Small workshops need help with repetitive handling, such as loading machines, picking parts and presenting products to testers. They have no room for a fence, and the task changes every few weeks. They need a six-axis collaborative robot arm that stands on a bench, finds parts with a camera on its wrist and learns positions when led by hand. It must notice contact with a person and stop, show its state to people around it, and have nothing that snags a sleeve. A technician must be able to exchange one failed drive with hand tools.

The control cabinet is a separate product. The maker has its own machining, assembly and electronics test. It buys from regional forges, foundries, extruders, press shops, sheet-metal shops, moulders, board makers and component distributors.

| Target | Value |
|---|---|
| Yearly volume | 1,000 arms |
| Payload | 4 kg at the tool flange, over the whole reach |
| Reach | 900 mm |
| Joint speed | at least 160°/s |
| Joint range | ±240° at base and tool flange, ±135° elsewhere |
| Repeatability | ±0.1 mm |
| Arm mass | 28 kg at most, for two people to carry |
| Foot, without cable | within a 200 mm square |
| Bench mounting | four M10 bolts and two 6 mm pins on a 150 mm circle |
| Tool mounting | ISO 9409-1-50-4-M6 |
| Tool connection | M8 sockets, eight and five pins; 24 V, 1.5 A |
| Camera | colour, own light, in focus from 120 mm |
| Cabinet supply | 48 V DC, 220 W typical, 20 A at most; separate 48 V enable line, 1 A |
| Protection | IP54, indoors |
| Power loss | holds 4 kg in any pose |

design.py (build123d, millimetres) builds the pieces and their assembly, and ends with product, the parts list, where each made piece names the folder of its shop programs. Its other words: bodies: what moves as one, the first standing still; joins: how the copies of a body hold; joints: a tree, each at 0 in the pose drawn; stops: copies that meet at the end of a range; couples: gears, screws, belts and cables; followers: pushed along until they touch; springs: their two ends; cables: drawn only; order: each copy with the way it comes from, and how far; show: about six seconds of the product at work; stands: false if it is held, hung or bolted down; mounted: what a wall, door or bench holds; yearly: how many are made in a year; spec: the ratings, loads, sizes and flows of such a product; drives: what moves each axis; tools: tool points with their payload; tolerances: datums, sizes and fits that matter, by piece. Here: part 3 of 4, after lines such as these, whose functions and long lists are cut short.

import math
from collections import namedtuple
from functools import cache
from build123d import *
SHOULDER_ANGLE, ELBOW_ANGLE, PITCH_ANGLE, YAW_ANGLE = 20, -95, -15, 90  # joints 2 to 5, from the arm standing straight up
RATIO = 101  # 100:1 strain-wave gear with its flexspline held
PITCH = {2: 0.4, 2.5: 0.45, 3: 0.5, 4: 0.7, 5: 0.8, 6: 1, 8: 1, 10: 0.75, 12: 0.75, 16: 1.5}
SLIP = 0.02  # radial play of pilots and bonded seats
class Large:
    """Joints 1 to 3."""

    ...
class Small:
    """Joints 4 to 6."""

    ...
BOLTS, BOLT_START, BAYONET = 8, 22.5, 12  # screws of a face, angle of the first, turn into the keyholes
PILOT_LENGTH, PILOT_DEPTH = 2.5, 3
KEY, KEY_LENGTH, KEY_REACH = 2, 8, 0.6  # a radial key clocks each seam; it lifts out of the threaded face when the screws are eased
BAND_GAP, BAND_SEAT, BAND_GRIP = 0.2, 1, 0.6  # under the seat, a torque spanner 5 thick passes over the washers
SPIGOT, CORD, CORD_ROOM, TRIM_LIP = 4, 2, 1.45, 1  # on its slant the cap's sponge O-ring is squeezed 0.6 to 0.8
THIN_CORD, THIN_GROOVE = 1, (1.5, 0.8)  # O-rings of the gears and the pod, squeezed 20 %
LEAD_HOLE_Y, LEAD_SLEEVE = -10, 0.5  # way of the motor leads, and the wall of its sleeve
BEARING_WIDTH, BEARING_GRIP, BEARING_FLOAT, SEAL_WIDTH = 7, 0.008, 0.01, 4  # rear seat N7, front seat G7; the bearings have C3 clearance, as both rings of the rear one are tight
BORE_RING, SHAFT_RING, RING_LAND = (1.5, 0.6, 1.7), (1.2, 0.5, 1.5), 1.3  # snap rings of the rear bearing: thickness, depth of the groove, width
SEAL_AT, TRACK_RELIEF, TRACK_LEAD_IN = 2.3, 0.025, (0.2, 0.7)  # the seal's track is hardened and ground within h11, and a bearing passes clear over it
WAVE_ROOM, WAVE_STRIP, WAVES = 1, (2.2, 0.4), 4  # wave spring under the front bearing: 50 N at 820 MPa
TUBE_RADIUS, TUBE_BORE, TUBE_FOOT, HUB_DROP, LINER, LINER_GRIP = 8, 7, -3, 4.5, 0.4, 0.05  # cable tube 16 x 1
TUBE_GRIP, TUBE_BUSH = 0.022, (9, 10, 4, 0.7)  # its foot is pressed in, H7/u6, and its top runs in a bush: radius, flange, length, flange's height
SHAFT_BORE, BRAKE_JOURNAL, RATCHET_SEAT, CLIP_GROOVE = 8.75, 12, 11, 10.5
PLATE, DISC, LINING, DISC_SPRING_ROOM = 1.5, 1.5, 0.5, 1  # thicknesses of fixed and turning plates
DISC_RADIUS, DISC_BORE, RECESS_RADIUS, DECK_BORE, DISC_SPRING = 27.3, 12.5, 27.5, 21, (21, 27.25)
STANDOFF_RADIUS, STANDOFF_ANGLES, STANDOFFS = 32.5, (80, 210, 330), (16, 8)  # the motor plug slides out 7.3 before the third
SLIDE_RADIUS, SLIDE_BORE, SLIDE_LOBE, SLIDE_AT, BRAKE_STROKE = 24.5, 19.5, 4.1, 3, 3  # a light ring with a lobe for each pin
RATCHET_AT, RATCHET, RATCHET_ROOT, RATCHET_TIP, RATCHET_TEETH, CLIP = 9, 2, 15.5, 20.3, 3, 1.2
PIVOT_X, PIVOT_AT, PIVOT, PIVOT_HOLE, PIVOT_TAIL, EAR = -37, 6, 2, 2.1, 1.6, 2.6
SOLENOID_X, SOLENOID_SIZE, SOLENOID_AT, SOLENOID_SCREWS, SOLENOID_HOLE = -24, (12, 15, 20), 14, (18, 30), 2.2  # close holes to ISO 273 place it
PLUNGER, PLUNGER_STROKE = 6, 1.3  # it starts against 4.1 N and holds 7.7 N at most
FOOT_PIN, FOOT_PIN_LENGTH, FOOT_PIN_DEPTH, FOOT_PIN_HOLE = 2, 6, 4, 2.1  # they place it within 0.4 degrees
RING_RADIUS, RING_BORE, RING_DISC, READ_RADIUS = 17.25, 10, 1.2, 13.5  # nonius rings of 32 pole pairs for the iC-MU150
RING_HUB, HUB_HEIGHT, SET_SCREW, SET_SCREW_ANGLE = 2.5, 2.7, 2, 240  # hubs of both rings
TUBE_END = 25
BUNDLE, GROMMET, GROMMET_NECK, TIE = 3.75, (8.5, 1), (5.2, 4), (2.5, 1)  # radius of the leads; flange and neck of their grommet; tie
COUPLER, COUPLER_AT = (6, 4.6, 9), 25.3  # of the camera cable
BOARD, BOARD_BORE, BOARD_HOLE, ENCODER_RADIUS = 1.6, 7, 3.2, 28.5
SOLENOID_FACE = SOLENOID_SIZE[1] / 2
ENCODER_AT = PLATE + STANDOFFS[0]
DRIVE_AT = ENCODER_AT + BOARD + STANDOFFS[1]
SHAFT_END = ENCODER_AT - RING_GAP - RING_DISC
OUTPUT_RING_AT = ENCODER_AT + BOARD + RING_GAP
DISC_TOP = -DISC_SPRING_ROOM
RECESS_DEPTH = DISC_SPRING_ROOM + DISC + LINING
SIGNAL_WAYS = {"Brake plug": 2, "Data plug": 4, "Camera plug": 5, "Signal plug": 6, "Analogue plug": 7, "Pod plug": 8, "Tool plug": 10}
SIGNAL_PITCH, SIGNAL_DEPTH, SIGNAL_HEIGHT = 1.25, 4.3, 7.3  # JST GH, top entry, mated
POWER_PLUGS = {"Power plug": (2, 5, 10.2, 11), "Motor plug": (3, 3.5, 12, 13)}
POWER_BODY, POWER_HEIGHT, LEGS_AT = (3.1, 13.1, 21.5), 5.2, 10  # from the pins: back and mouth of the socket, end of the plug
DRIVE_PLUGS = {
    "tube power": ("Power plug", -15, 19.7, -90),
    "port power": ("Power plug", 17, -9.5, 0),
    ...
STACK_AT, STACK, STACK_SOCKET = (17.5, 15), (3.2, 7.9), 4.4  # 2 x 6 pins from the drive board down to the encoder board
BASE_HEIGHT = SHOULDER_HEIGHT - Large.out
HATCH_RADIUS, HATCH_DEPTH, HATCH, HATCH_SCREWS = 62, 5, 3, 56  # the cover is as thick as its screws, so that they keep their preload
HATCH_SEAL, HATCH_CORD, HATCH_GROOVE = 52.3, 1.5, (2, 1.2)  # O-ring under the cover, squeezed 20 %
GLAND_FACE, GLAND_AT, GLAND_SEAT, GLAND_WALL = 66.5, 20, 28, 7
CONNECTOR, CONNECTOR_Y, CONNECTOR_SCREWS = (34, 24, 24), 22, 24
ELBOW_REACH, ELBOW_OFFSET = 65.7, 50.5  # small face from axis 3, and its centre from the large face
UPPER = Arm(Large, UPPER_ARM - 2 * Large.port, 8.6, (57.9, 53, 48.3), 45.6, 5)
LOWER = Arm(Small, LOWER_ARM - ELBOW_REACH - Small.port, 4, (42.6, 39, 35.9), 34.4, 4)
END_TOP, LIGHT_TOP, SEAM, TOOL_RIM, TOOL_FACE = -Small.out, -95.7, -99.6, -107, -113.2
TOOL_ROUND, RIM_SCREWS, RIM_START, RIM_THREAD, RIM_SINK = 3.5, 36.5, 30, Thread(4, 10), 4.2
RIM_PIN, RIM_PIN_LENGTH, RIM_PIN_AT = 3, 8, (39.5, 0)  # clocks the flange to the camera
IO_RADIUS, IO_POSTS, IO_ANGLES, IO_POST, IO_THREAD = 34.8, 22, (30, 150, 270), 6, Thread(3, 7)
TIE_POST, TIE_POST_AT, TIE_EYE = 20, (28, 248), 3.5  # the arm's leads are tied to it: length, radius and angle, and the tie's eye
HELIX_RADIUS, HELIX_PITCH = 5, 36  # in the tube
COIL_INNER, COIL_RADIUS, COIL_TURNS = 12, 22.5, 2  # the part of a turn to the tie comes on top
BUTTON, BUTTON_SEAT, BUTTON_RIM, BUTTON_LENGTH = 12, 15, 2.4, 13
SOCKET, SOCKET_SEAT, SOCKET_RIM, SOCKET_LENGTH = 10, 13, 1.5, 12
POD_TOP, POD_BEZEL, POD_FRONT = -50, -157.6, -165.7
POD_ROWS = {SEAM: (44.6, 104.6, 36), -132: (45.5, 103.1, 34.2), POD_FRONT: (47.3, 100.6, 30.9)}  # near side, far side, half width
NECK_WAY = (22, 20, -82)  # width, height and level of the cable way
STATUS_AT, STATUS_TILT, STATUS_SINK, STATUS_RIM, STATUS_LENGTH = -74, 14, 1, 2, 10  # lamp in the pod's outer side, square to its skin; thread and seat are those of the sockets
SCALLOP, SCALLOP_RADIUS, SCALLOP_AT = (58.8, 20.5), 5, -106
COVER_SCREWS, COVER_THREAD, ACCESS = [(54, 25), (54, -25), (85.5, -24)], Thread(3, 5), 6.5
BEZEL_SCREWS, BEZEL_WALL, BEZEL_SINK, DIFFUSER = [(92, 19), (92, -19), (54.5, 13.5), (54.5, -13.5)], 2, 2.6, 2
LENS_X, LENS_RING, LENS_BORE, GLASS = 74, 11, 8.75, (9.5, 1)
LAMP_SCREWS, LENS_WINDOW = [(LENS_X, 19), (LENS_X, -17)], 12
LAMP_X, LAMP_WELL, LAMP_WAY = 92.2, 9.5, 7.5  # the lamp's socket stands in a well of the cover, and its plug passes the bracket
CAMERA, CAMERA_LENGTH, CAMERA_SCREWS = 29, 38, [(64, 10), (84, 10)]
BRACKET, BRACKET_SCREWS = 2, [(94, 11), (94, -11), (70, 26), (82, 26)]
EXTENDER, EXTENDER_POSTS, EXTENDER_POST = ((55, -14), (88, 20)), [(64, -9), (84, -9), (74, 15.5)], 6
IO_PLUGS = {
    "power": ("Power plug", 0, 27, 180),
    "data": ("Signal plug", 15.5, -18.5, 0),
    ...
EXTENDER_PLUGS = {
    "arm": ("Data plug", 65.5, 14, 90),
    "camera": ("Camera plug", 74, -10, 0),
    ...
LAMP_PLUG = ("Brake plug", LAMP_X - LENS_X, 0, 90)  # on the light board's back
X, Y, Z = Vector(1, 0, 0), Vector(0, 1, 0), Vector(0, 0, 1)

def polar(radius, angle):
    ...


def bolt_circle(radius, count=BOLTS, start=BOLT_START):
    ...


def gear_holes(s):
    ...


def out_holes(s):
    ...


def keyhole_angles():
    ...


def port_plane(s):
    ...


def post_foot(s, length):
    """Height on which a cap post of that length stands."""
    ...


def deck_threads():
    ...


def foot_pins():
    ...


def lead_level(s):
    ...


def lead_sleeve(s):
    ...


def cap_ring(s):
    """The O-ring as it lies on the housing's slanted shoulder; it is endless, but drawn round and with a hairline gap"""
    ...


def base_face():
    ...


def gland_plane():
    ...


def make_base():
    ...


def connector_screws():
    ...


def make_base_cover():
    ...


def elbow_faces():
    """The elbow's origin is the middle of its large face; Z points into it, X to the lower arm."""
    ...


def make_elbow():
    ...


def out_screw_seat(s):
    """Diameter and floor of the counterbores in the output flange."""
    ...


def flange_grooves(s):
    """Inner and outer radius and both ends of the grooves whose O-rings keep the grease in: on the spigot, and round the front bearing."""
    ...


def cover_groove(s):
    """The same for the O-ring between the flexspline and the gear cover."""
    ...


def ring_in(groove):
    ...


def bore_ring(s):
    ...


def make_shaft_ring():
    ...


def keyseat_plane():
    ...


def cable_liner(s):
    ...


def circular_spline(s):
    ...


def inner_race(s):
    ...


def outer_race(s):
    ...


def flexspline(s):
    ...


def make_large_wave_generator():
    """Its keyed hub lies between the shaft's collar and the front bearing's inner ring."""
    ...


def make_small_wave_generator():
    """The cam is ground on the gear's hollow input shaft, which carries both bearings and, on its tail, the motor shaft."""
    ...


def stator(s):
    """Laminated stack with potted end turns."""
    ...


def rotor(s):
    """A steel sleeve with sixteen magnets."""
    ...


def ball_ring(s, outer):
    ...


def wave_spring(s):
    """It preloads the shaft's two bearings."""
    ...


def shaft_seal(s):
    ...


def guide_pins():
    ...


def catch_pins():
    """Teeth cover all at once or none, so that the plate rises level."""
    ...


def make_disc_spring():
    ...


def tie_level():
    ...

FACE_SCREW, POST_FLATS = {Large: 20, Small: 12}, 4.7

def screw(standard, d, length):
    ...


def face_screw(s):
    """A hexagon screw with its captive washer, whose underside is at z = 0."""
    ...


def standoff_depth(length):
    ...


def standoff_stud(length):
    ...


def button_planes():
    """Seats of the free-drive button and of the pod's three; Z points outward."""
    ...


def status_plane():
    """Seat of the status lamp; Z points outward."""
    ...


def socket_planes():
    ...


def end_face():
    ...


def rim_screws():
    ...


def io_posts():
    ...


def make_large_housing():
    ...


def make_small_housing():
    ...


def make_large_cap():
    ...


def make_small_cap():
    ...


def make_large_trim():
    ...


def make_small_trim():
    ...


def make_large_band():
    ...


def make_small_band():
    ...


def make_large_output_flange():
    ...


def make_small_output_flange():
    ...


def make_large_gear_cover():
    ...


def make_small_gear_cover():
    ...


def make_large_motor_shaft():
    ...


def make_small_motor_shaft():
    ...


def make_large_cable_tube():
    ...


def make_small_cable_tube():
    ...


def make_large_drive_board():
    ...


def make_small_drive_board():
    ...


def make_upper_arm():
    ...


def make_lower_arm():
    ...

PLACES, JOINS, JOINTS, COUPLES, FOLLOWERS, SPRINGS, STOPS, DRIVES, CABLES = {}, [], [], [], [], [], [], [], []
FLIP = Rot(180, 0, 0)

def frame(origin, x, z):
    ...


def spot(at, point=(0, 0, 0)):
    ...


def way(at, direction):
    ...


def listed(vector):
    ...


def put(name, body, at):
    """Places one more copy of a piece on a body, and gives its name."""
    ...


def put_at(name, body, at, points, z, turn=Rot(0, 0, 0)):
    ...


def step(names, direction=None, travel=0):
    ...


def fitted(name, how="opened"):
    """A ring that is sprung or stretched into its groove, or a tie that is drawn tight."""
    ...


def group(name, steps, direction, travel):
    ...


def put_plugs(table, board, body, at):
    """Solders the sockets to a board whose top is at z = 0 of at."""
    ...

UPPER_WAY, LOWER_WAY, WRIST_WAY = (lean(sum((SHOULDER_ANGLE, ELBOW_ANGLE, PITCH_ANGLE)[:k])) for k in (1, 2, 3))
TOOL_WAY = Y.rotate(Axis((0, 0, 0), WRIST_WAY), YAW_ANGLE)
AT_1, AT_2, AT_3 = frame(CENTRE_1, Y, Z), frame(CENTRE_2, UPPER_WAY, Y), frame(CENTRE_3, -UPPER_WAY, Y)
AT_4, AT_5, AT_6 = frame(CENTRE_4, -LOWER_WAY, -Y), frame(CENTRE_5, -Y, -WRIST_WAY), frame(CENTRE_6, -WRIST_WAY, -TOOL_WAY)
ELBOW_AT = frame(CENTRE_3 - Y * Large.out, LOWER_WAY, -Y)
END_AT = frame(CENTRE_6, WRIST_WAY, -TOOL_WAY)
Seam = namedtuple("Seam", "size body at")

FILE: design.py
SEAMS = [
    Seam(Large, "base", base_face().location),
    Seam(Large, "shoulder", AT_1 * port_plane(Large).location),
    Seam(Large, "upper arm", AT_2 * port_plane(Large).location),
    Seam(Large, "upper arm", AT_3 * port_plane(Large).location),
    Seam(Large, "lower arm", ELBOW_AT * elbow_faces()[0].location),
    Seam(Small, "lower arm", ELBOW_AT * elbow_faces()[1].location),
    Seam(Small, "lower arm", AT_4 * port_plane(Small).location),
    Seam(Small, "wrist 1", AT_5 * port_plane(Small).location),
    Seam(Small, "wrist 2", AT_6 * port_plane(Small).location),
    Seam(Small, "end module", END_AT * end_face().location),
]

# Each module: its place, the body of its housing, the seam of its output, and its axis with the angle as drawn and the range from upright
Module = namedtuple("Module", "number size at body seam axis angle limit")
MODULES = [
    Module(1, Large, AT_1, "shoulder", SEAMS[0], Z, 0, 270),
    Module(2, Large, AT_2, "upper arm", SEAMS[1], Y, SHOULDER_ANGLE, 180),
    Module(3, Large, AT_3, "upper arm", SEAMS[4], Y, ELBOW_ANGLE, 155),
    Module(4, Small, AT_4, "lower arm", SEAMS[7], Y, PITCH_ANGLE, 180),
    Module(5, Small, AT_5, "wrist 1", SEAMS[8], WRIST_WAY, YAW_ANGLE, 180),
    Module(6, Small, AT_6, "wrist 2", SEAMS[9], TOOL_WAY, 0, 270),
]
CHAIN = ["base", "shoulder", "upper arm", "lower arm", "wrist 1", "wrist 2", "end module"]
# Rated torque: the motor's, times the ratio, at 75 % efficiency. Peak: the drive board's current limit. Both in N m; speed in degrees a second.
# Large: 1.8 N m at 11 A and 2.5 at 15 A, within the gear's 140 N m mean and 204 N m peak. Small: 0.52 N m at 4 A; the gear's limits are 39 and 54 N m.
# Stretched out level to 946 mm with the payload, joint 2 holds 126 N m, and 130 with the wrist turned out. The motors and the gears' series are chosen for these loads
RATINGS = {Large: (135, 185, 180), Small: (39, 54, 225)}


def own(m, piece):
    """The copy of a sized piece that belongs to a module."""
    return f"{m.size.name} {piece}-{(m.number - 1) % 3 + 1}"


def lay_out_drive(m):
    """Housing, motor, gear and shaft; gives the steps that build them, and those that close the output end."""
    s, n, size, fixed, output, spinning = m.size, m.number, m.size.name, m.body, m.seam.body, f"rotor {m.number}"
    foot, out, up = m.at * Pos(0, 0, -s.out), m.seam.at, way(m.at, Z)
    shell, winding = put(f"{size} housing", fixed, m.at), put(f"{size} stator", fixed, foot)
    cup, cam = put(f"{size} flexspline", fixed, foot), put(f"{size} wave generator", spinning, foot)
    gear = [cup, cam, put(f"{size} outer race", fixed, foot), put(f"{size} inner race", output, out), put(f"{size} circular spline", output, out)]
    shaft, magnets = put(f"{size} motor shaft", spinning, foot), put(f"{size} rotor", spinning, foot)
    cover, seal = put(f"{size} gear cover", fixed, foot), put(f"{size} shaft seal", fixed, foot * Pos(0, 0, s.gear_end + SEAL_AT))
    outer_snap, bearer = put(f"{size} bore ring", fixed, foot), shaft if s is Large else cam
    cover_ring, spigot_ring, bearing_ring = put(f"{size} cover O-ring", fixed, foot), put(f"{size} spigot O-ring", output, out), put(f"{size} bearing O-ring", output, out)
    sleeve = put(f"{size} lead sleeve", fixed, m.at * frame((0, LEAD_HOLE_Y, lead_level(s)), Y, X))
    flange, tube, liner = (put(f"{size} {name}", output, out) for name in ("output flange", "cable tube", "cable liner"))
    front, rear = ([put(f"{size} bearing inner ring", spinning, foot * Pos(0, 0, z)), put(f"{size} bearing outer ring", body, foot * Pos(0, 0, z))]
                   for body, z in ((output, s.bearing_at), (fixed, s.gear_end - BEARING_WIDTH)))
    wave = put(f"{size} wave spring", output, out * Pos(0, 0, s.bearing_at - WAVE_ROOM))
    gear_screws = put_at(f"{size} gear screw", fixed, foot, gear_holes(s), s.ring_face, FLIP)
    out_screws = put_at(f"{size} flange screw", output, out, out_holes(s), out_screw_seat(s)[1], FLIP)
    JOINS.extend([[winding, shell, "glue"], [magnets, shaft, "glue"], [tube, flange, "press"], [liner, tube, "press"], [seal, cover, "press"], [sleeve, shell, "press"],
                  [front[0], bearer, "press"], [rear[0], bearer, "press"], [rear[1], cover, "press"]])

    joint, sense = f"joint {n}", 1 if output == CHAIN[n] else -1
    JOINTS.append({"name": joint, "type": "hinge", "on": CHAIN[n - 1], "moves": CHAIN[n], "at": listed(spot(m.at)), "axis": listed(m.axis), "range": [-m.limit - m.angle, m.limit - m.angle]})
    JOINTS.append({"name": f"motor {n}", "type": "hinge", "on": fixed, "moves": spinning, "at": listed(spot(m.at)), "axis": listed(m.axis)})
    COUPLES.append({"follows": f"motor {n}", "drive": joint, "ratio": sense * RATIO, "between": [cam, cup if sense < 0 else gear[-1]], "unit": True})
    DRIVES.append({"joint": joint, "by": [winding, magnets], **dict(zip(("rated", "peak", "speed"), RATINGS[s])), "brake": True})

    lid = [step(cover), step(cover_ring, -up, 12)]
    if s is Large:
        # The rear bearing is pressed on by its inner ring, and the cover over it while a sleeve bears on the outer ring; the seal comes last
        key, inner_snap = put("Shaft key", spinning, foot * keyseat_plane().location), put("Large shaft ring", spinning, foot)
        spindle = group(f"shaft {n}", [step(shaft), step(key, way(foot, X), 6), step(rear, up, 75), fitted(inner_snap), *group(f"gear cover {n}", lid, up, 80),
                                       fitted(outer_snap), step(seal, up, 70)], up, 45)
    else:
        # The rear bearing goes into the cover, and is pressed on to the gear's shaft by its inner ring; the motor shaft is pressed down on it
        JOINS.append([shaft, cam, "press"])
        spindle = [*group(f"gear cover {n}", [*lid, step(rear, -up, 12), fitted(outer_snap)], up, 25), step(shaft, up, 15), step(seal, up, 70)]
    cartridge = [step(gear), *spindle, step(front, -up, 12), step(magnets, up, 70)]
    output_side = [step(flange), fitted(spigot_ring), fitted(bearing_ring), step(wave, up, 10), step(tube, up, 22), step(liner, up, 140)]
    return ([step(shell), step(sleeve, way(m.at, X), 25), step(winding, -up, 85), *group(f"cartridge {n}", cartridge, -up, 125), step(gear_screws, -up, 60)],
            [*group(f"output {n}", output_side, -up, 150), step(out_screws, -up, 25)])


def lay_out_brake(m):
    """The brake is drawn released, as it is while the arm has power."""
    n, fixed, spinning, deck, up = m.number, m.body, f"rotor {m.number}", m.at * Pos(0, 0, m.size.deck), way(m.at, Z)
    slipping, sliding, tilting, pushing, side = f"disc {n}", f"catch {n}", f"lever {n}", f"plunger {n}", way(m.at, Y)
    lining = put("Brake lining", fixed, deck * Pos(0, 0, -RECESS_DEPTH))
    disc = put("Brake disc", slipping, deck * Pos(0, 0, DISC_TOP - DISC))
    washer = put("Large disc spring" if m.size is Large else "Small preload spring", fixed, deck * Pos(0, 0, DISC_TOP))
    preload, plate, catches = put("Preload plate", fixed, deck), put("Sliding plate", sliding, deck * Pos(0, 0, SLIDE_AT)), put_at("Catch pin", sliding, deck, catch_pins(), 0)
    guides, springs = put_at("Guide pin", slipping, deck, guide_pins(), 0), put_at("Brake spring", slipping, deck, guide_pins(), DISC_TOP)
    ratchet, clip = put("Ratchet", spinning, deck * Pos(0, 0, RATCHET_AT)), put("Retaining ring", spinning, deck * Pos(0, 0, RATCHET_AT + RATCHET))
    bracket, lever = put("Solenoid bracket", fixed, deck), put("Brake lever", tilting, deck)
    pivot = put("Pivot pin", fixed, deck * frame((PIVOT_X, SOLENOID_FACE + PLATE, PIVOT_AT), X, -Y))
    coil, plunger = put("Solenoid", fixed, deck * Pos(SOLENOID_X, 0, 0)), put("Solenoid plunger", pushing, deck * Pos(SOLENOID_X, 0, 0))
    coil_screws = [put("Solenoid screw", fixed, deck * frame((SOLENOID_X, SOLENOID_FACE + PLATE, z), X, Y)) for z in SOLENOID_SCREWS]
    foot_screws, dowels = put_at("Button screw", fixed, deck, deck_threads()[3:], PLATE), put_at("Bracket pin", fixed, deck, foot_pins(), -FOOT_PIN_DEPTH)
    JOINS.extend([*([guide, disc, "stake"] for guide in guides), *([catch, plate, "stake"] for catch in catches), [pivot, bracket, "stake"], [lining, own(m, "housing"), "glue"],
                  [ratchet, own(m, "motor shaft"), "press"], *([name, own(m, "housing"), "press"] for name in dowels)])

    swing = round(math.degrees(PLUNGER_STROKE / (SOLENOID_X - PIVOT_X)) + 0.2, 1)
    JOINTS.extend([
        {"name": f"solenoid {n}", "type": "slide", "on": fixed, "moves": pushing, "at": listed(spot(deck, (SOLENOID_X, 0, SOLENOID_AT + 10))), "axis": listed(up), "range": [0, PLUNGER_STROKE],
         "holds_by": [coil, plunger]},  # only while the coil has current; without, the brake springs push the plunger back
        {"name": f"brake lever {n}", "type": "hinge", "on": fixed, "moves": tilting, "at": listed(spot(deck, (PIVOT_X, 0, PIVOT_AT))), "axis": listed(-side), "range": [0, swing]},
        {"name": f"brake slip {n}", "type": "hinge", "on": fixed, "moves": slipping, "at": listed(spot(deck)), "axis": listed(up), "holds_by": [washer, disc]},
        {"name": f"brake catch {n}", "type": "slide", "on": slipping, "moves": sliding, "at": listed(spot(deck, (0, 0, SLIDE_AT))), "axis": listed(up), "range": [0, BRAKE_STROKE]},
    ])
    STOPS.extend({"joint": f"solenoid {n}", "at": end, "between": [plunger, coil]} for end in (0, PLUNGER_STROKE))
    FOLLOWERS.extend([{"joint": f"brake lever {n}", "between": [lever, plunger], "toward": 1}, {"joint": f"brake catch {n}", "between": [plate, lever], "toward": 1}])
    SPRINGS.extend({"copy": spring, "from": [slipping, listed(spot(deck, (x, y, DISC_TOP)))], "to": [sliding, listed(spot(deck, (x, y, SLIDE_AT)))]} for spring, (x, y) in zip(springs, guide_pins()))

    pack = [step(disc), step(washer, up, 5), step(preload, up, 5), step(springs, up, 8), *group(f"catch {n}", [step(plate), step(catches, up, 5)], up, 6), step(guides, up, 15)]
    release = [step(bracket), step(lever, -side, 35), step(pivot, -side, 18), step([coil, plunger], up, 25), step(coil_screws, side, 8)]
    return [step(dowels, up, 60), step(lining, up, 60), *group(f"brake {n}", pack, up, 60), step(ratchet, up, 45), fitted(clip), *group(f"release {n}", release, up, 55), step(foot_screws, up, 55)]


def lay_out_boards(m):
    """Encoder rings, the two boards and the posts of the cap."""
    s, n, fixed, deck, up = m.size, m.number, m.body, m.at * Pos(0, 0, m.size.deck), way(m.at, Z)
    rings = []
    for name, body, z, seat, level in (("Motor", f"rotor {n}", SHAFT_END, RATCHET_SEAT, -HUB_HEIGHT / 2), ("Output", m.seam.body, OUTPUT_RING_AT, TUBE_RADIUS, RING_DISC + HUB_HEIGHT / 2)):
        hub = deck * Pos(0, 0, z) * Rot(0, 0, SET_SCREW_ANGLE)
        set_screw = put("Set screw", body, hub * frame((seat - SLIP + RING_HUB, 0, level), Y, X))
        rings.append([step(put(f"{name} encoder ring", body, hub), up, 30), step(set_screw, way(hub, X), 5)])
    stand = lambda length, z: [put(f"Standoff {length}", fixed, deck * Rot(0, 0, angle) * Pos(STANDOFF_RADIUS, 0, z)) for angle in STANDOFF_ANGLES]
    lower, upper = stand(STANDOFFS[0], PLATE), stand(STANDOFFS[1], ENCODER_AT + BOARD)
    reader, servo = put("Encoder board", fixed, deck * Pos(0, 0, ENCODER_AT)), put(f"{s.name} drive board", fixed, deck * Pos(0, 0, DRIVE_AT))
    bush, socket = put("Tube bush", fixed, deck * Pos(0, 0, ENCODER_AT + BOARD)), put("Stack socket", fixed, deck * Pos(*STACK_AT, ENCODER_AT + BOARD))
    header = put("Stack header", fixed, deck * Pos(*STACK_AT, DRIVE_AT))
    JOINS.extend([[bush, reader, "press"], [socket, reader, "solder"], [header, servo, "solder"]])
    encoder = [step(reader), step(socket, up, 8), step(bush, up, 8)]
    drive = [*put_plugs(DRIVE_PLUGS.values(), servo, fixed, deck * Pos(0, 0, DRIVE_AT + BOARD)), step(header, -up, 8)]
    screws = put_at("Button screw", fixed, deck, deck_threads()[:3], DRIVE_AT + BOARD)
    posts = [put(f"Standoff {length}", fixed, m.at * Rot(0, 0, angle) * Pos(radius, 0, post_foot(s, length))) for radius, angle, length in s.posts]
    return [*rings[0], step(lower, up, 55), *group(f"encoder board {n}", encoder, up, 35), *rings[1], step(upper, up, 35),
            *group(f"drive board {n}", drive, up, 25), step(screws, up, 25), step(posts, up, 55)]


def lay_out_module(m):
    """The output end stays open until the ratchet is pressed on, so that an anvil bears the shaft's foot and no bearing takes the force."""
    drive, output = lay_out_drive(m)
    return [*drive, *lay_out_brake(m), *output, *lay_out_boards(m)]


def coupler_at(s):
    return *in_notch(s, VIDEO), s.deck + COUPLER_AT


def lay_out_cap(m):
    s, size, up = m.size, m.size.name, way(m.at, Z)
    seal, lid, edging = (put(f"{size} {name}", m.body, m.at) for name in ("O-ring", "cap", "trim"))
    screws = put_at("Cap screw", m.body, m.at, [polar(radius, angle) for radius, angle, _ in s.posts], s.top - s.notch)
    JOINS.append([edging, lid, "glue"])
    board_top = m.at * Pos(0, 0, s.deck + DRIVE_AT + BOARD)
    coupler, grommet = put("Camera coupler", m.body, m.at * Pos(*coupler_at(s))), put("Grommet", m.body, board_top)
    strap = put("Cable tie", m.body, board_top * Rot(0, 0, 90) * Pos(0, 0, GROMMET[1] + 0.2))
    JOINS.extend([[grommet, own(m, "drive board"), "press"], [strap, grommet, "tie"]])
    return [step(coupler, up, 40), fitted(grommet), fitted(strap, "tied"), step(seal, up, 75), *group(f"cap {m.number}", [step(lid), step(edging, -up, 30)], up, 75), step(screws, up, 15)]


def lay_out_end():
    body, at, up = "end module", END_AT, way(END_AT, Z)
    shell, strip = put("End body", body, at), put("Button strip", body, at)
    steps = [step(shell), step(strip, up, 55)]
    for plane in button_planes():
        steps.append(step(put("Push button", body, at * plane.location), way(at, plane.z_dir), 18))
    steps.append(step(put("Status lamp", body, at * status_plane().location), way(at, status_plane().z_dir), 18))
    for plane, name in zip(socket_planes(), ("Digital socket", "Analogue socket")):
        steps.append(step(put(name, body, at * plane.location), way(at, plane.z_dir), 18))
        steps.append(step(put("Socket cap", body, at * plane.location * Pos(0, 0, SOCKET_RIM)), way(at, plane.z_dir), 10))

    seat = SEAM + PILOT_LENGTH
    io = put_plugs(IO_PLUGS.values(), put("IO board", body, at * Pos(0, 0, seat + IO_POST)), body, at * Pos(0, 0, seat + IO_POST + BOARD))
    tie_seat = at * Rot(0, 0, TIE_POST_AT[1]) * Pos(TIE_POST_AT[0], 0, tie_level())
    pillar, strap = put(f"Standoff {TIE_POST}", body, tie_seat * Pos(0, 0, -TIE_POST) * Rot(0, 0, 30)), put("Post tie", body, tie_seat)
    plate, light = put("Tool flange", body, at), put("Light ring", body, at * Pos(0, 0, SEAM))
    flange = [step(plate), step(light, up, 8), step(put_at(f"Standoff {IO_POST}", body, at, io_posts(), seat), up, 10), *group("IO board", io, up, 8),
              step(put_at("Board screw", body, at, io_posts()[:-1], seat + IO_POST + BOARD), up, 15), step(pillar, up, 15), step(strap, up, 10),
              step(put("Board screw", body, tie_seat * Pos(0, 0, TIE[1])), up, 10), step(put("Rim pin", body, at * Pos(*RIM_PIN_AT, SEAM - RIM_PIN_LENGTH / 2)), up, 10)]
    steps += [*group("tool flange", flange, -up, 45), step(put_at("Rim screw", body, at, rim_screws(), TOOL_RIM + RIM_SINK, FLIP), -up, 25)]

    low = SEAM - BRACKET
    bracket, posts = put("Camera bracket", body, at * Pos(0, 0, low)), put_at("Clinch standoff", body, at, EXTENDER_POSTS, low)
    extender = put_plugs(EXTENDER_PLUGS.values(), put("Extender board", body, at * Pos(0, 0, low + EXTENDER_POST)), body, at * Pos(0, 0, low + EXTENDER_POST + BOARD))
    camera = [step(bracket), step(posts, -up, 8), step(put("Camera", body, at * Pos(LENS_X, 0, low)), -up, 5), step(put_at("Button screw", body, at, CAMERA_SCREWS, SEAM), up, 12),
              *group("extender board", extender, up, 5), step(put_at("Button screw", body, at, EXTENDER_POSTS, low + EXTENDER_POST + BOARD), up, 15)]
    steps += [*group("camera", camera, -up, 20), step(put_at("Cap screw", body, at, BRACKET_SCREWS, low, FLIP), -up, 70),
              step(put("Pod O-ring", body, at), -up, 70), step(put("Pod cover", body, at), -up, 70), step(put_at("Pod screw", body, at, COVER_SCREWS, SCALLOP_AT, FLIP), -up, 70)]

    # The lamp's lead hangs out of the cover's well, and is plugged into the light board before that goes on
    lamp = put_plugs([LAMP_PLUG], put("Light board", body, at * Pos(LENS_X, 0, POD_BEZEL) * FLIP), body, at * Pos(LENS_X, 0, POD_BEZEL))
    bezel, diffuser = put("Light bezel", body, at), put("Diffuser", body, at * Pos(0, 0, POD_FRONT))
    lens, glass = put("Lens ring", body, at * Pos(LENS_X, 0, POD_FRONT)), put("Lens glass", body, at * Pos(LENS_X, 0, POD_FRONT + 1))
    front = [step(bezel), step(diffuser, -up, 5), *group("lens", [step(lens), step(glass, up, 8)], up, 10)]
    steps += [*group("light board", lamp, -up, 15), step(put_at("Lamp screw", body, at, LAMP_SCREWS, POD_BEZEL - BOARD, FLIP), -up, 10),
              step(put("Lamp O-ring", body, at), -up, 10), *group("light module", front, -up, 10), step(put_at("Bezel screw", body, at, BEZEL_SCREWS, POD_FRONT + BEZEL_SINK, FLIP), -up, 15)]
    JOINS.extend([[strip, shell, "glue"], [light, plate, "glue"], [diffuser, bezel, "glue"], [lens, diffuser, "glue"], [glass, lens, "glue"],
                  *([name, bracket, "press"] for name in posts)])  # the standoffs clinch into the sheet
    return steps


def lay_out_arm():
    """Each link goes over the heads of eight started screws and is turned into its keyholes; a key clocks it, and a band seals the gap."""
    # Once a link is on, an open-ended torque spanner tightens them through the gap: M5 to 9 N m, M3 to 2 N m
    modules = [lay_out_module(m) for m in MODULES]
    base, elbow = put("Base", "base", Location()), put("Elbow", "lower arm", ELBOW_AT)
    links = [
        ("joint 1", modules[0], "Large output flange-1"), ("joint 2", modules[1], "Large output flange-2"),
        (None, put("Upper arm", "upper arm", SEAMS[2].at), "Upper arm-1"), ("joint 3", modules[2], "Upper arm-1"),
        ("elbow", [step(elbow)], "Large output flange-3"), (None, put("Lower arm", "lower arm", SEAMS[5].at), "Lower arm-1"),
        ("joint 4", modules[3], "Lower arm-1"), ("joint 5", modules[4], "Small output flange-1"), ("joint 6", modules[5], "Small output flange-2"),
        ("end module", lay_out_end(), "Small output flange-3"),
    ]
    order, bands = [step(base), step(put("Cable gland", "base", gland_plane().location), Y, 25)], []
    for k, (seam, (name, steps, keyed)) in enumerate(zip(SEAMS, links)):
        s, out, threaded = seam.size, way(seam.at, Z), k in (3, 4, 6, 7, 8, 9)
        flange = UPPER.flange if keyed == "Upper arm-1" else s.flange
        screws = step([put(f"{s.name} face screw", seam.body, seam.at * Rot(0, 0, angle) * Pos(s.bolt_radius, 0, flange) * Rot(0, 0, 30)) for angle in keyhole_angles()], out, 25)
        order += [{"group": name, "steps": [*steps, screws]}] if threaded else [screws, {"group": name, "steps": steps}] if name else [screws]
        turn = {"at": listed(spot(seam.at)), "axis": listed(out), "angle": BAYONET if threaded else -BAYONET}
        key = put("Seam key", seam.body, seam.at * Pos(s.radius - KEY_LENGTH / 2, 0, KEY / 2 - KEY_REACH))
        order += [{**step("@" + name if name else steps, -out if threaded else out, 20), "turn": turn}, step(key, way(seam.at, X), 12)]
        JOINS.append([key, keyed, "glue"])
        holder = next((m.body for m in MODULES if m.seam is seam), seam.body)
        bands.append(put(f"{s.name} band", holder, seam.at * Pos(0, 0, flange + BAND_GAP)))
        JOINS.append([bands[-1], keyed.replace("output flange", "housing"), "press"])  # it is stretched over the link and grips by its collar
    order += [{"put": bands, "in_place": "opened"}, *(one for m in MODULES for one in lay_out_cap(m))]

    hatch = HATCH_DEPTH - HATCH
    cover = [step(put("Base cover", "base", Pos(0, 0, hatch))), step(put("Base connector", "base", Pos(0, CONNECTOR_Y, HATCH_DEPTH)), Z, 5),
             step(put_at("Base screw", "base", Location(), connector_screws(), hatch, FLIP), -Z, 10)]
    return [*order, step(put("Base O-ring", "base", Location()), -Z, 10), *group("base cover", cover, -Z, 35),
            step(put_at("Base screw", "base", Location(), bolt_circle(HATCH_SCREWS, 4, 45), hatch, FLIP), -Z, 12)]


# ================================================================ Cables
# Diameter, finish, plug, way in the plug, place in a cable tube, place in the board's notch (from the wall, y), place (y, z) in a port,
# and the level of its coil in the end module with the angle at which it leaves that
Lead = namedtuple("Lead", "d finish plug pin lane notch port coil")
PLUS = Lead(1.8, "red plastic", "power", 0, (-0.3, 2.5), (6.2, 5.2), (2.4, -0.4), (-65.9, 30))
MINUS = Lead(1.8, "black plastic", "power", 1, (2.1, 1.4), (3.9, 5.2), (2.6, 2.4), (-67.9, 10))
DATA = Lead(2.8, "green plastic", "data", None, (-2.3, 0), (8.7, 10), (-0.4, -2), (-73.5, -71.3))
VIDEO = Lead(3, "blue plastic", None, None, (0.6, -2.1), (4.4, -5.4), (-1.6, 1.6), (-70.4, -10))
HEAVY_LEAD, TOOL_LEAD, THIN_LEAD = 2.3, 0.9, 0.8  # 14 AWG as far as the fuse on joint 4's board, where 19 AWG takes over; 26 AWG; 28 AWG
BEND = 3.1  # bend radius, in diameters


def run(body, at, corners, d):
    """Points with their directions along straight legs, whose corners are rounded."""
    corners = [Vector(corner) for corner in corners]
    ways = [(b - a).normalized() for a, b in zip(corners, corners[1:])]
    points = [(corners[0], ways[0])]
    for corner, before, after in zip(corners[1:], ways, ways[1:]):
        half = math.radians(before.get_angle(after)) / 2
        leg = BEND * d * math.tan(half)
        crest = corner + (after - before).normalized() * (BEND * d * (1 / math.cos(half) - 1))
        points += [(corner - before * leg, before), *[(crest, (before + after).normalized())] * (half > 0.4), (corner + after * leg, after)]
    points.append((corners[-1], ways[-1]))
    kept = [point for point, last in zip(points, [None, *points]) if last is None or (point[0] - last[0]).length > 0.3]
    return [[body, listed(spot(at, point)), listed(way(at, direction))] for point, direction in kept]


def backward(points):
    return [[body, point, [-v for v in direction]] for body, point, direction in reversed(points)]


def cable(d, finish, points):
    CABLES.append({"d": d, "finish": finish, "through": points})

def pin_at(entry, board_top, pin=None, out=0.0):
    """Where a lead leaves its plug, or lies out further on; the plug's ways count from 0, and None is its middle."""
    kind, x, y, angle = entry
    ways, pitch = POWER_PLUGS[kind][:2] if kind in POWER_PLUGS else (SIGNAL_WAYS[kind], SIGNAL_PITCH)
    along = 0 if pin is None else (pin - (ways - 1) / 2) * pitch
    offset = Vector(along, POWER_BODY[2] + out, POWER_HEIGHT / 2) if kind in POWER_PLUGS else Vector(along, 0, SIGNAL_HEIGHT + out)
    return tuple(Vector(x, y, board_top) + offset.rotate(Axis.Z, angle))


def drive_pin(m, name, pin=None, out=0.0):
    return pin_at(DRIVE_PLUGS[name], m.size.deck + DRIVE_AT + BOARD, pin, out)


def in_notch(s, lead):
    return s.room - lead.notch[0], lead.notch[1]


def port_corners(s, lead, level):
    """Down through the board's notch and out of the port; a large joint's deck lies high, and the lead goes round its edge."""
    edge = [(s.motor_wall + 3, (lead.notch[1] + lead.port[0]) / 2, s.deck + 3)] * (s is Large)
    return [(*in_notch(s, lead), level), (*in_notch(s, lead), s.deck + 21), *edge, (s.port - 4.5, *lead.port), (s.port + 10, *lead.port)]


def tube_leg(m, lead):
    """From the drive board or the coupler down into the cable tube, in whose length the lead twists."""
    radius, name = BEND * lead.d, f"tube {lead.plug}"
    corners = [drive_pin(m, name, lead.pin) if lead.plug else tuple(Vector(coupler_at(m.size)) + Z * COUPLER[2])]
    if lead.plug == "power":
        corners.append(drive_pin(m, name, lead.pin, radius))
    x, y, z = corners[-1]
    level = z + len(corners) * radius
    return run(m.body, m.at, [*corners, (x, y, level), (*lead.lane, level), (*lead.lane, m.size.deck + TUBE_END - 8)], lead.d)


def port_leg(m, lead):
    if not lead.plug:
        return run(m.body, m.at, port_corners(m.size, lead, m.size.deck + COUPLER_AT), lead.d)
    name, power = f"port {lead.plug}", lead.plug == "power"
    x, y, z = drive_pin(m, name, lead.pin, BEND * lead.d + 0.8 * power)
    level = z + 7 * (lead.pin == 1)  # the black lead crosses over the red
    turn = [(in_notch(m.size, lead)[0], y, level)] * power
    return run(m.body, m.at, [drive_pin(m, name, lead.pin), (x, y, z), *turn, *port_corners(m.size, lead, level)], lead.d)


def service_loop(lead):
    """From joint 6's tube round the flat coil, and on through the tie. Between the two ties each lead is free for 325 to 415."""
    (u, v), (level, leave), mouth, rise = lead.lane, lead.coil, END_TOP - HUB_DROP, HELIX_PITCH / 360
    start = math.degrees(math.atan2(-v, -u))
    tied = 360 * COIL_TURNS + (TIE_POST_AT[1] - start) % 360

    def place_at(turn):
        if turn < 0:
            return Vector(*polar(HELIX_RADIUS + (HELIX_RADIUS - math.hypot(u, v)) * turn / 360, start + turn), mouth - rise * turn)
        radius = HELIX_RADIUS + (COIL_INNER - HELIX_RADIUS) * math.sin(math.radians(min(turn, 180) / 2)) ** 2 + (COIL_RADIUS - COIL_INNER) * min(turn / tied, 1)
        return Vector(*polar(radius, start + turn), level + (mouth - level) * max(1 - rise * turn / (2 * (mouth - level)), 0) ** 2)

    end = tied + (leave - TIE_POST_AT[1]) % 360
    turns = [-360, -270, -180, -90, *range(0, round(tied) - 20, 45), tied, *range(round(tied) + 45, round(end) - 20, 45), end]
    return [["end module", listed(spot(END_AT, place_at(turn))), listed(way(END_AT, (place_at(turn + 1) - place_at(turn - 1)).normalized()))] for turn in turns]


def end_leg(lead):
    """Each lead leaves the coil's rim on a tangent, the lowest first, and drops to its plug."""
    io_top, extender_top, radius = SEAM + PILOT_LENGTH + IO_POST + BOARD, SEAM - BRACKET + EXTENDER_POST + BOARD, BEND * lead.d
    entry, board_top = (IO_PLUGS[lead.plug], io_top) if lead.plug else (EXTENDER_PLUGS["arm"], extender_top)
    pin, bend = pin_at(entry, board_top, lead.pin), pin_at(entry, board_top, lead.pin, radius)
    level, leave = lead.coil
    rim = Vector(*polar(COIL_RADIUS, leave), level)
    turn = rim + Vector(polar(radius + 1.5, leave + 90))
    if lead is DATA:
        corners = [(*pin[:2], level)]
    elif lead is VIDEO:
        corners = [turn, (POD_ROWS[SEAM][0], NECK_WAY[0] / 2 - lead.d - 0.5, bend[2]), bend]
    else:
        y, z = bend[1] - 0.4 - (lead.d + 0.5) * lead.pin, pin[2] + 5
        corners = [turn, (turn.X, turn.Y, z), (turn.X, y, z), (pin[0], y, pin[2] + 1.5)]
    return service_loop(lead) + run("end module", END_AT, [rim, *corners, pin], lead.d)[1:]


def lay_trunk():
    """Supply and data go from board to board, and the camera's cable from coupler to coupler, so that each joint can be unplugged."""
    first, second, third, fourth, fifth, sixth = MODULES
    cable(10, "black rubber", run("base", Location(), [(0, GLAND_FACE + 25, GLAND_AT), (0, CONNECTOR_Y + CONNECTOR[1] / 2, GLAND_AT)], 10))
    for k, lead in enumerate((PLUS, MINUS, DATA, VIDEO)):
        (u, v), x, top = lead.lane, (-9, -3, 3, 9)[k], HATCH_DEPTH + CONNECTOR[2]
        heavy = lead._replace(d=HEAVY_LEAD) if lead.plug == "power" else lead
        base = run("base", Location(), [(x, CONNECTOR_Y, top), (x, CONNECTOR_Y, top + 7), (-v, u, BASE_HEIGHT - 12), (-v, u, BASE_HEIGHT + 5)], heavy.d)
        slack = lambda seam, arm: run(seam.body, seam.at, [(6 * u, 6 * v, arm.length / 2 - 10), (6 * u, 6 * v, arm.length / 2 + 10)], lead.d)
        elbow = run("lower arm", ELBOW_AT, [(-u, v, -5), (-u, v, ELBOW_OFFSET + u), (ELBOW_REACH + 10, v, ELBOW_OFFSET + u)], heavy.d)
        for points in (base + backward(tube_leg(first, heavy)), port_leg(first, heavy) + backward(tube_leg(second, heavy)),
                       port_leg(second, heavy) + slack(SEAMS[2], UPPER) + backward(port_leg(third, heavy)),
                       tube_leg(third, heavy) + elbow + slack(SEAMS[5], LOWER) + backward(port_leg(fourth, heavy))):
            cable(heavy.d, lead.finish, points)
        for points in (tube_leg(fourth, lead) + backward(port_leg(fifth, lead)), tube_leg(fifth, lead) + backward(port_leg(sixth, lead)), tube_leg(sixth, lead) + end_leg(lead)):
            cable(lead.d, lead.finish, points)


def lay_joint_leads(m):
    s, d = m.size, m.size.phase_lead
    lead = lambda d, colour, corners: cable(d, f"{colour} plastic", run(m.body, m.at, corners, d))

    def from_winding(side, drop, notch):
        """Through the sleeve, up the port's pocket and into the board's notch."""
        y, level, rise = LEAD_HOLE_Y + side, lead_level(s) - drop, s.motor_wall + 3.4 + drop
        return [(math.sqrt((s.stator - 2.5) ** 2 - y * y), y, level), (rise, y, level), (rise, y, s.deck + 8 + drop), (*notch, s.deck + 22)]

    for k, colour in enumerate(("yellow", "white", "brown")):
        x, y, z = drive_pin(m, "motor", k)
        notch = s.room - 11.1 + k * (d + 0.1), drive_pin(m, "motor", 0)[1] + 2 * BEND * d + 0.1 - k * (d + 0.1)
        lead(d, colour, [*from_winding((1 - k) * (d + 0.1), 0, notch), (*notch, z + 1), (notch[0], y, z + 1), (x, y, z)])
    for k, colour in enumerate(("red", "black")):
        x, y, z = drive_pin(m, "brake", k, 3)
        start = SOLENOID_X + 2, y
        lead(TOOL_LEAD, colour, [(*start, s.deck + SOLENOID_AT + SOLENOID_SIZE[2]), (*start, z), (x, y, z), drive_pin(m, "brake", k)])
        x, y, z = drive_pin(m, "sensor", k, 3)
        notch = s.room - 4.5, k - 11
        lead(THIN_LEAD, "grey", [*from_winding(k - 0.5, d / 2 + 0.6, notch), (*notch, z), (x, y, z), drive_pin(m, "sensor", k)])


def lay_end_leads():
    io_top, extender_top = SEAM + PILOT_LENGTH + IO_POST + BOARD, SEAM - BRACKET + EXTENDER_POST + BOARD
    lead = lambda d, finish, corners: cable(d, finish, run("end module", END_AT, corners, d))

    def from_back(plane, length, offset, pin, d, finish):
        back = plane.from_local_coords((*offset, -length))
        knee, level = back - plane.z_dir * (BEND * d + 0.5), pin[2] + BEND * d + 0.8
        lead(d, finish, [back, knee, *[(knee.X, knee.Y, level)] * (plane in socket_planes()), (*pin[:2], level), pin])  # the sockets' leads pass under the coil

    for plane, name in zip(socket_planes(), ("digital", "analogue")):
        ways = SIGNAL_WAYS[IO_PLUGS[name][0]]
        for k in range(ways):
            finish = "red plastic" if k < 2 else "black plastic" if k >= ways - 2 else "grey plastic"
            from_back(plane, SOCKET_LENGTH, ((-1) ** k, 0.7 * (k - (ways - 1) / 2)), pin_at(IO_PLUGS[name], io_top, k), TOOL_LEAD, finish)
    for k, plane in enumerate(button_planes()):
        for side, colour in enumerate(("white", "black")):
            pin = pin_at(EXTENDER_PLUGS["buttons"], extender_top, 6 - 2 * k + side) if k else pin_at(IO_PLUGS["free"], io_top, side)
            from_back(plane, BUTTON_LENGTH - 2, (4 * side - 2, 0), pin, THIN_LEAD, f"{colour} plastic")
    for k, colour in enumerate(("black", "red", "green", "blue")):
        from_back(status_plane(), STATUS_LENGTH, (1.2 * k - 1.8, 0), pin_at(EXTENDER_PLUGS["buttons"], extender_top, 6 + k), THIN_LEAD, f"{colour} plastic")
    a, b = pin_at(IO_PLUGS["pod"], io_top), pin_at(EXTENDER_PLUGS["body"], extender_top)
    lead(1.8, "grey plastic", [a, (*a[:2], a[2] + 5.6), (*b[:2], a[2] + 5.6), b])
    a, x = pin_at(EXTENDER_PLUGS["camera"], extender_top), EXTENDER[0][0] - 3
    lead(1.4, "blue plastic", [a, (*a[:2], a[2] + 4.4), (x, -7, a[2] + 4.4), (x, -7, SEAM - 12), (LENS_X - CAMERA / 2, -7, SEAM - 12)])
    for k, colour in enumerate(("red", "black")):
        a, (_, y, z) = pin_at(EXTENDER_PLUGS["lamp"], extender_top, k), pin_at(LAMP_PLUG, POD_BEZEL, k)
        loop = [(LAMP_X, y, SEAM - 8), (LAMP_X + 1, y + 12, SEAM - 28), (LAMP_X, y, z + 6)]  # slack to plug it in outside
        lead(TOOL_LEAD, f"{colour} plastic", [a, (*a[:2], a[2] + 3), (86, 3 + 2 * y, a[2] + 3), (LAMP_X, y, a[2] - 1), *loop, (LAMP_X, y, z)])


ORDER = lay_out_arm()
lay_trunk()
for module in MODULES:
    lay_joint_leads(module)
lay_end_leads()


# ================================================================ Parts list
SILVER, GRAPHITE = "#c6c7c9 paint", "#55524f paint"
CAST, BAR = "aluminium A356", "aluminium 6061-T6"  # the foundry ages the castings to T6
# Screws and standoffs go in with thread-locking adhesive; those of the gears are class 12.9
# Screws that clamp a cap or the bezel have a sealing nylon patch instead, and take 0.2 N m
# The light ring is bonded to the tool flange, and both are bedded on the body in neutral-curing (alkoxy) silicone sealant


def made(name, material, finish, **more):
    return {name: {"folder": name.lower().replace(" ", "_"), "material": material, "finish": finish, **more}}


def bought(name, what, material, finish, grams, **more):
    return {name: {"bought": what, "material": material, "finish": finish, "grams": grams, **more}}


def thread(male, d, start, end):
    return {"male": male, "d": d, "pitch": PITCH[d], "from": list(start), "to": list(end)}


def rubber_ring(name, across, cord=THIN_CORD):
    return bought(name, f"NBR O-ring {across - cord:.0f} x {cord:g}", "rubber NBR", "black rubber", round(0.003 * across * cord**2, 1))


def sized_pieces(s, gear_size, gear_grams, motor, motor_grams, bearing, bearing_grams):
    size, d = s.name, s.gear_screw.d
    gear = f"strain wave reducer, hat type size {gear_size}, 100:1, with crossed-roller bearing"
    balls, length = f"sealed ball bearing {bearing}-2RS C3 {2 * s.journal:g} x {2 * s.bearing:g} x {BEARING_WIDTH}", FACE_SCREW[s]
    holes = [thread(False, d, (x, y, s.gear_face), (x, y, s.spline_end - 1)) for x, y in out_holes(s)]
    pieces = {
        **made(f"{size} housing", CAST, GRAPHITE), **made(f"{size} cap", "PC-ABS", "#55524f plastic"), **made(f"{size} trim", "ABS", "#dcdddf paint"),
        **made(f"{size} band", "rubber NBR", "#262626 rubber"), **made(f"{size} output flange", BAR, "aluminium"), **made(f"{size} gear cover", BAR, "aluminium"),
        **made(f"{size} motor shaft", "alloy steel 42CrMo4", "blackened steel"), **made(f"{size} cable tube", "stainless steel 304", "stainless steel"),
        **made(f"{size} drive board", "FR4", "green"),
        **bought(f"{size} stator", motor, "steel", "copper", motor_grams[0]), **bought(f"{size} rotor", motor, "steel", "nickel", motor_grams[1]),
        **bought(f"{size} shaft seal", f"radial lip seal {2 * s.track:g} x {2 * s.seal:g} x {SEAL_WIDTH}", "rubber NBR", "black rubber", 2),
        **bought(f"{size} cable liner", f"PTFE tube {2 * TUBE_BORE} x {LINER}, cut to length", "PTFE", "white plastic", 4),
        **bought(f"{size} O-ring", f"O-ring of closed-cell NBR sponge, cord {CORD}, {2.09 * s.radius - 4:.0f} inside", "foam", "black rubber", 0.6),
        **rubber_ring(f"{size} spigot O-ring", 2 * s.gear_pilot - 1), **rubber_ring(f"{size} bearing O-ring", 2 * s.bearing + 1), **rubber_ring(f"{size} cover O-ring", 2 * s.ring + 1),
        **bought(f"{size} lead sleeve", f"silicone sleeve {s.lead_hole} x {LEAD_SLEEVE}, cut to length", "silicone", "black rubber", 0.1),
        **bought(f"{size} bore ring", f"snap ring for bores SB {2 * s.bearing:g} x {BORE_RING[0]}", "spring steel", "blackened steel", 2.3, flexible=True),
        **bought(f"{size} wave spring", f"wave spring for a {2 * s.bearing:g} mm bearing bore, {WAVES} waves, 50 N at {WAVE_ROOM} mm", "spring steel", "steel", 1, flexible=True),
        **bought(f"{size} bearing inner ring", balls, "steel", "steel", bearing_grams[0]), **bought(f"{size} bearing outer ring", balls, "steel", "steel", bearing_grams[1]),
        f"{size} gear screw": {"bought": f"ISO4762 M{d}x{s.gear_screws[1]}"}, f"{size} flange screw": {"bought": f"ISO4762 M{d}x{s.out_screws[1]}"},
        **bought(f"{size} face screw", f"hexagon head screw with captive hardened washer ISO 10644, M{s.bolt.d} x {length}, class 10.9", "steel", "zinc steel", round(0.009 * s.bolt.d**2 * length, 1),
                 threads=[thread(True, s.bolt.d, (0, 0, 0), (0, 0, s.washer[1] - length))]),
    }
    for part, grams in zip(("flexspline", "wave generator", "outer race", "inner race", "circular spline"), gear_grams):
        pieces |= bought(f"{size} {part}", gear, "steel", "steel", grams, **({"threads": holes} if part == "circular spline" else {}))
    return pieces


SOLENOID = "push solenoid 12 x 15 x 20 with 6 mm plunger, 48 V, 96 ohm, class F coil, 6 N at 1.3 mm on a 24 W pulse with its coil at 120 C, holds 11 N seated on 0.125 A"
PLUG_NAMES = {
    "Power plug": "keyed 2-way board connector XT30PW with plug, 30 A", "Motor plug": "keyed 3-way board connector MR30PW with plug, 30 A",
    **{kind: f"keyed {ways}-way board connector JST GH with plug, 1 A a way" for kind, ways in SIGNAL_WAYS.items()},
}
STANDOFF_LENGTHS = sorted({IO_POST, TIE_POST, *STANDOFFS, *(length for s in (Large, Small) for _, _, length in s.posts)})
PIECES = {
    **sized_pieces(Large, "25, high-torque series", (75, 130, 480, 340, 250), "frameless brushless motor 85 x 28 mm with thermistor, 48 V, 1.8 N m rated, 2.5 N m peak, 3100 rpm", (580, 255), 6806, (10, 16)),
    **sized_pieces(Small, "17, with hollow input shaft 25 x 19", (28, 125, 195, 170, 110), "frameless brushless motor 60 mm with thermistor, 48 V, 0.52 N m rated, 0.9 N m peak, 3800 rpm", (175, 65), 6805, (8, 14)),
    **made("Base", CAST, SILVER), **made("Base cover", "aluminium 5052-H32", "aluminium"), **made("Upper arm", CAST, GRAPHITE), **made("Lower arm", CAST, GRAPHITE),
    **made("Elbow", CAST, SILVER), **made("End body", CAST, SILVER), **made("Pod cover", CAST, SILVER), **made("Tool flange", BAR, "aluminium"),
    **made("Button strip", "ABS", SILVER), **made("Light bezel", "ABS", SILVER), **made("Diffuser", "acrylic", "white plastic"),
    **made("Light ring", "PC", "#0a84ff plastic"),  # it is clear with a frosted rim, and blue only when lit
    **made("Lens ring", BAR, "aluminium"), **made("Camera bracket", "aluminium 5052-H32", "aluminium"),
    **made("Brake disc", "steel C45", "blackened steel"), **made("Preload plate", "steel C45", "blackened steel"), **made("Sliding plate", "steel C45", "blackened steel"),
    **made("Ratchet", "steel C45", "blackened steel"), **made("Brake lever", "steel DC01", "zinc steel"), **made("Solenoid bracket", "steel DC01", "zinc steel"),
    **made("Guide pin", "case-hardening steel 16MnCr5", "blackened steel", set=True), **made("Pivot pin", "stainless steel 304", "stainless steel", set=True),
    **made("Catch pin", "case-hardening steel 16MnCr5", "blackened steel", set=True),
    **made("Brake spring", "spring steel", "steel"),
    **made("Encoder board", "FR4", "green"), **made("IO board", "FR4", "green"), **made("Extender board", "FR4", "green"), **made("Light board", "FR4", "white"),
    **bought("Large disc spring", "disc spring {:g} x {:g} x {:g}, {:g} high when free, {:g} N".format(2 * DISC_SPRING[1], 2 * DISC_SPRING[0], *Large.disc_spring),
             "spring steel", "blackened steel", 4.4, flexible=True),
    **bought("Small preload spring", "wave spring for a {:g} mm bore, strip {} x {}, {} waves, {} high when free, {} N at {} mm".format(2 * RECESS_RADIUS, *Small.preload_spring, DISC_SPRING_ROOM),
             "spring steel", "steel", 2.2, flexible=True),
    **bought("Large shaft ring", f"snap ring for shafts SW {2 * Large.journal} x {SHAFT_RING[0]}", "spring steel", "blackened steel", 1.2, flexible=True),
    **bought("Brake lining", f"friction lining ring {2 * RECESS_RADIUS - 0.2:g} x {2 * DECK_BORE + 0.6:g} x {LINING}, friction 0.4", "bakelite", "brown plastic", 1),  # a resin-bonded friction material
    **bought("Cable tie", "cable tie 120 x 2.5, cut off", "PA6", "white plastic", 0.2, flexible=True),
    **bought("Post tie", "cable tie 100 x 2.5 with an eye for an M3 screw, cut off", "PA6", "white plastic", 0.2, flexible=True),
    **bought("Grommet", f"slit cable grommet with tie neck, for a {2 * BOARD_BORE} mm hole", "rubber NBR", "black rubber", 0.9),
    **bought("Tube bush", f"flanged plain bush {2 * TUBE_RADIUS} x {2 * TUBE_BUSH[0]} x {TUBE_BUSH[2]}, dry running", "acetal (POM)", "white plastic", 0.4),
    **bought("Stack socket", "board socket 2 x 6, 1.27 pitch, surface mount", "PA6", "black plastic", 0.2),
    **bought("Stack header", f"stacking pin header 2 x 6, 1.27 pitch, surface mount, for {STANDOFFS[1]} mm between boards", "PA6", "black plastic", 0.2),
    **bought("Camera coupler", "keyed 4-way in-line plug and socket, shielded, for the camera cable", "PA6", "black plastic", 1),
    **rubber_ring("Lamp O-ring", 64), **rubber_ring("Pod O-ring", 70), **rubber_ring("Base O-ring", 2 * HATCH_SEAL, HATCH_CORD),
    **bought("Retaining ring", "retaining ring DIN 471 22 x 1.2", "spring steel", "blackened steel", 1.5, flexible=True),
    **bought("Shaft key", "parallel key DIN 6885 A 3 x 3 x 8", "steel", "steel", 0.5), **bought("Seam key", "parallel key DIN 6885 B 2 x 2 x 8", "steel", "blackened steel", 0.3),
    **bought("Solenoid", SOLENOID, "steel", "zinc steel", 18, threads=[thread(False, 2, (0, SOLENOID_FACE, z), (0, SOLENOID_FACE - 3.3, z)) for z in SOLENOID_SCREWS]),
    **bought("Solenoid plunger", SOLENOID, "steel", "steel", 2.8),
    **bought("Motor encoder ring", "magnetic nonius encoder ring 34.5, 32 pole pairs of 1.5 mm poles, on a hub for 22 mm", "steel", "blackened steel", 8,
             threads=[thread(False, SET_SCREW, (RATCHET_SEAT + RING_HUB, 0, -HUB_HEIGHT / 2), (RATCHET_SEAT, 0, -HUB_HEIGHT / 2))]),
    **bought("Output encoder ring", "magnetic nonius encoder ring 34.5, 32 pole pairs of 1.5 mm poles, on a hub for 16 mm", "steel", "blackened steel", 8,
             threads=[thread(False, SET_SCREW, (TUBE_RADIUS + RING_HUB, 0, RING_DISC + HUB_HEIGHT / 2), (TUBE_RADIUS, 0, RING_DISC + HUB_HEIGHT / 2))]),
    **{kind: {"bought": what, "material": "PA6", "finish": "yellow plastic" if kind in POWER_PLUGS else "white plastic", "grams": 2.5 if kind in POWER_PLUGS else 0.5}
       for kind, what in PLUG_NAMES.items()},
    **{f"Standoff {length}": {"bought": f"hexagon standoff M3 x {length}, female and male {standoff_stud(length)}", "material": "brass", "finish": "brass", "grams": round(0.16 * length, 1),
                              "threads": [thread(True, 3, (0, 0, 0), (0, 0, -standoff_stud(length))), thread(False, 3, (0, 0, length), (0, 0, length - standoff_depth(length)))]} for length in STANDOFF_LENGTHS},
    **bought("Base connector", "keyed 12-way connector pair with cable clamps, for 48 V 25 A, enable, data and camera", "PA6", "black plastic", 25,
             threads=[thread(False, 3, (x, 0, 0), (x, 0, 6)) for x, _ in connector_screws()]),
    **bought("Camera", "colour camera module, 5 MP, autofocus from 100 mm, USB, 5 V 1.5 W", "aluminium", "black plastic", 60,
             threads=[thread(False, 3, (x - LENS_X, y, 0), (x - LENS_X, y, -5)) for x, y in CAMERA_SCREWS]),
    **bought("Lens glass", "coated glass window 19 x 1", "glass", "#241a4a plastic", 0.7),  # it is clear; the finish is its coating's sheen
    **bought("Push button", "sealed push button 12 mm, 24 V 0.1 A", "stainless steel", "stainless steel", 7, threads=[thread(True, BUTTON, (0, 0, 0), (0, 0, -7))]),
    **bought("Status lamp", "sealed three-colour signal lamp 10 mm, 5 V, 20 mA a colour", "PC", "#0a84ff plastic", 3, threads=[thread(True, SOCKET, (0, 0, 0), (0, 0, -STATUS_LENGTH))]),
    **{name: {"bought": f"panel socket M8, {pins} pins, 24 V 1.5 A", "material": "brass", "finish": "nickel", "grams": 6,
              "threads": [thread(True, SOCKET, (0, 0, 0), (0, 0, -SOCKET_LENGTH)), thread(False, 8, (0, 0, SOCKET_RIM), (0, 0, -4.5))]} for name, pins in (("Digital socket", 8), ("Analogue socket", 5))},
    **bought("Socket cap", "blanking plug M8 x 1 with hexagon head", "PA6", "black plastic", 1, threads=[thread(True, 8, (0, 0, 0), (0, 0, -5))]),
    "Cable gland": {"bought": "GLAND M16", "finish": "black plastic"}, "Clinch standoff": {"bought": f"STANDOFF M3x{EXTENDER_POST}"},
    "Set screw": {"bought": f"ISO4026 M{SET_SCREW}x{RING_HUB}"}, "Rim pin": {"bought": f"ISO2338 {RIM_PIN}x{RIM_PIN_LENGTH}"}, "Board screw": {"bought": "ISO7380 M3x5"},
    "Bracket pin": {"bought": f"ISO2338 {FOOT_PIN}x{FOOT_PIN_LENGTH}"},
    "Button screw": {"bought": "ISO7380 M3x6"}, "Cap screw": {"bought": "ISO4762 M3x6", "finish": "blackened steel"}, "Solenoid screw": {"bought": "ISO4762 M2x4"},
    **{name: {"bought": f"ISO4762 {size}", "finish": "zinc steel"} for name, size in (("Rim screw", "M4x12"), ("Pod screw", "M3x10"), ("Bezel screw", "M2.5x10"))},
    "Lamp screw": {"bought": "ISO4762 M2.5x6"}, "Base screw": {"bought": "ISO7380 M3x8"},
}


def copies(piece, name):
    return [at * piece for at in PLACES[name]]


if __name__ == "__main__":
    assembly = Compound(children=[
        *copies(make_base(), "Base"),  # Base
        *copies(make_base_cover(), "Base cover"),  # Base cover
        *copies(make_upper_arm(), "Upper arm"),  # Upper arm
        *copies(make_elbow(), "Elbow"),  # Elbow
        *copies(make_lower_arm(), "Lower arm"),  # Lower arm
        *copies(make_large_housing(), "Large housing"),  # Large housing
        *copies(make_large_cap(), "Large cap"),  # Large cap
        *copies(make_large_trim(), "Large trim"),  # Large trim
        *copies(make_large_band(), "Large band"),  # Large band
        *copies(make_large_output_flange(), "Large output flange"),  # Large output flange
        *copies(make_large_gear_cover(), "Large gear cover"),  # Large gear cover
        *copies(make_large_motor_shaft(), "Large motor shaft"),  # Large motor shaft
        *copies(make_large_cable_tube(), "Large cable tube"),  # Large cable tube
        *copies(make_large_drive_board(), "Large drive board"),  # Large drive board
        *copies(cap_ring(Large), "Large O-ring"),  # Large O-ring
        *copies(stator(Large), "Large stator"),  # Large stator
        *copies(rotor(Large), "Large rotor"),  # Large rotor
        *copies(flexspline(Large), "Large flexspline"),  # Large flexspline
        *copies(make_large_wave_generator(), "Large wave generator"),  # Large wave generator
        *copies(outer_race(Large), "Large outer race"),  # Large outer race
        *copies(inner_race(Large), "Large inner race"),  # Large inner race
        *copies(circular_spline(Large), "Large circular spline"),  # Large circular spline
        *copies(shaft_seal(Large), "Large shaft seal"),  # Large shaft seal
        *copies(cable_liner(Large), "Large cable liner"),  # Large cable liner
        *copies(wave_spring(Large), "Large wave spring"),  # Large wave spring
        *copies(make_disc_spring(), "Large disc spring"),  # Large disc spring
        *copies(ball_ring(Large, outer=False), "Large bearing inner ring"),  # Large bearing inner ring
        *copies(ball_ring(Large, outer=True), "Large bearing outer ring"),  # Large bearing outer ring
        *copies(screw("ISO4762", Large.gear_screw.d, Large.gear_screws[1]), "Large gear screw"),  # Large gear screw
        *copies(screw("ISO4762", Large.gear_screw.d, Large.out_screws[1]), "Large flange screw"),  # Large flange screw
        *copies(face_screw(Large), "Large face screw"),  # Large face screw
        *copies(bore_ring(Large), "Large bore ring"),  # Large bore ring
        *copies(make_shaft_ring(), "Large shaft ring"),  # Large shaft ring
        *copies(ring_in(flange_grooves(Large)[0]), "Large spigot O-ring"),  # Large spigot O-ring
        *copies(ring_in(flange_grooves(Large)[1]), "Large bearing O-ring"),  # Large bearing O-ring
        *copies(ring_in(cover_groove(Large)), "Large cover O-ring"),  # Large cover O-ring
        *copies(lead_sleeve(Large), "Large lead sleeve"),  # Large lead sleeve
        *copies(make_small_housing(), "Small housing"),  # Small housing
        *copies(make_small_cap(), "Small cap"),  # Small cap
        *copies(make_small_trim(), "Small trim"),  # Small trim
        *copies(make_small_band(), "Small band"),  # Small band
        *copies(make_small_output_flange(), "Small output flange"),  # Small output flange
        *copies(make_small_gear_cover(), "Small gear cover"),  # Small gear cover
        *copies(make_small_motor_shaft(), "Small motor shaft"),  # Small motor shaft
        *copies(make_small_cable_tube(), "Small cable tube"),  # Small cable tube
        *copies(make_small_drive_board(), "Small drive board"),  # Small drive board
        *copies(cap_ring(Small), "Small O-ring"),  # Small O-ring
        *copies(stator(Small), "Small stator"),  # Small stator
        *copies(rotor(Small), "Small rotor"),  # Small rotor
        *copies(flexspline(Small), "Small flexspline"),  # Small flexspline
        *copies(make_small_wave_generator(), "Small wave generator"),  # Small wave generator
        *copies(outer_race(Small), "Small outer race"),  # Small outer race
        *copies(inner_race(Small), "Small inner race"),  # Small inner race
        *copies(circular_spline(Small), "Small circular spline"),  # Small circular spline
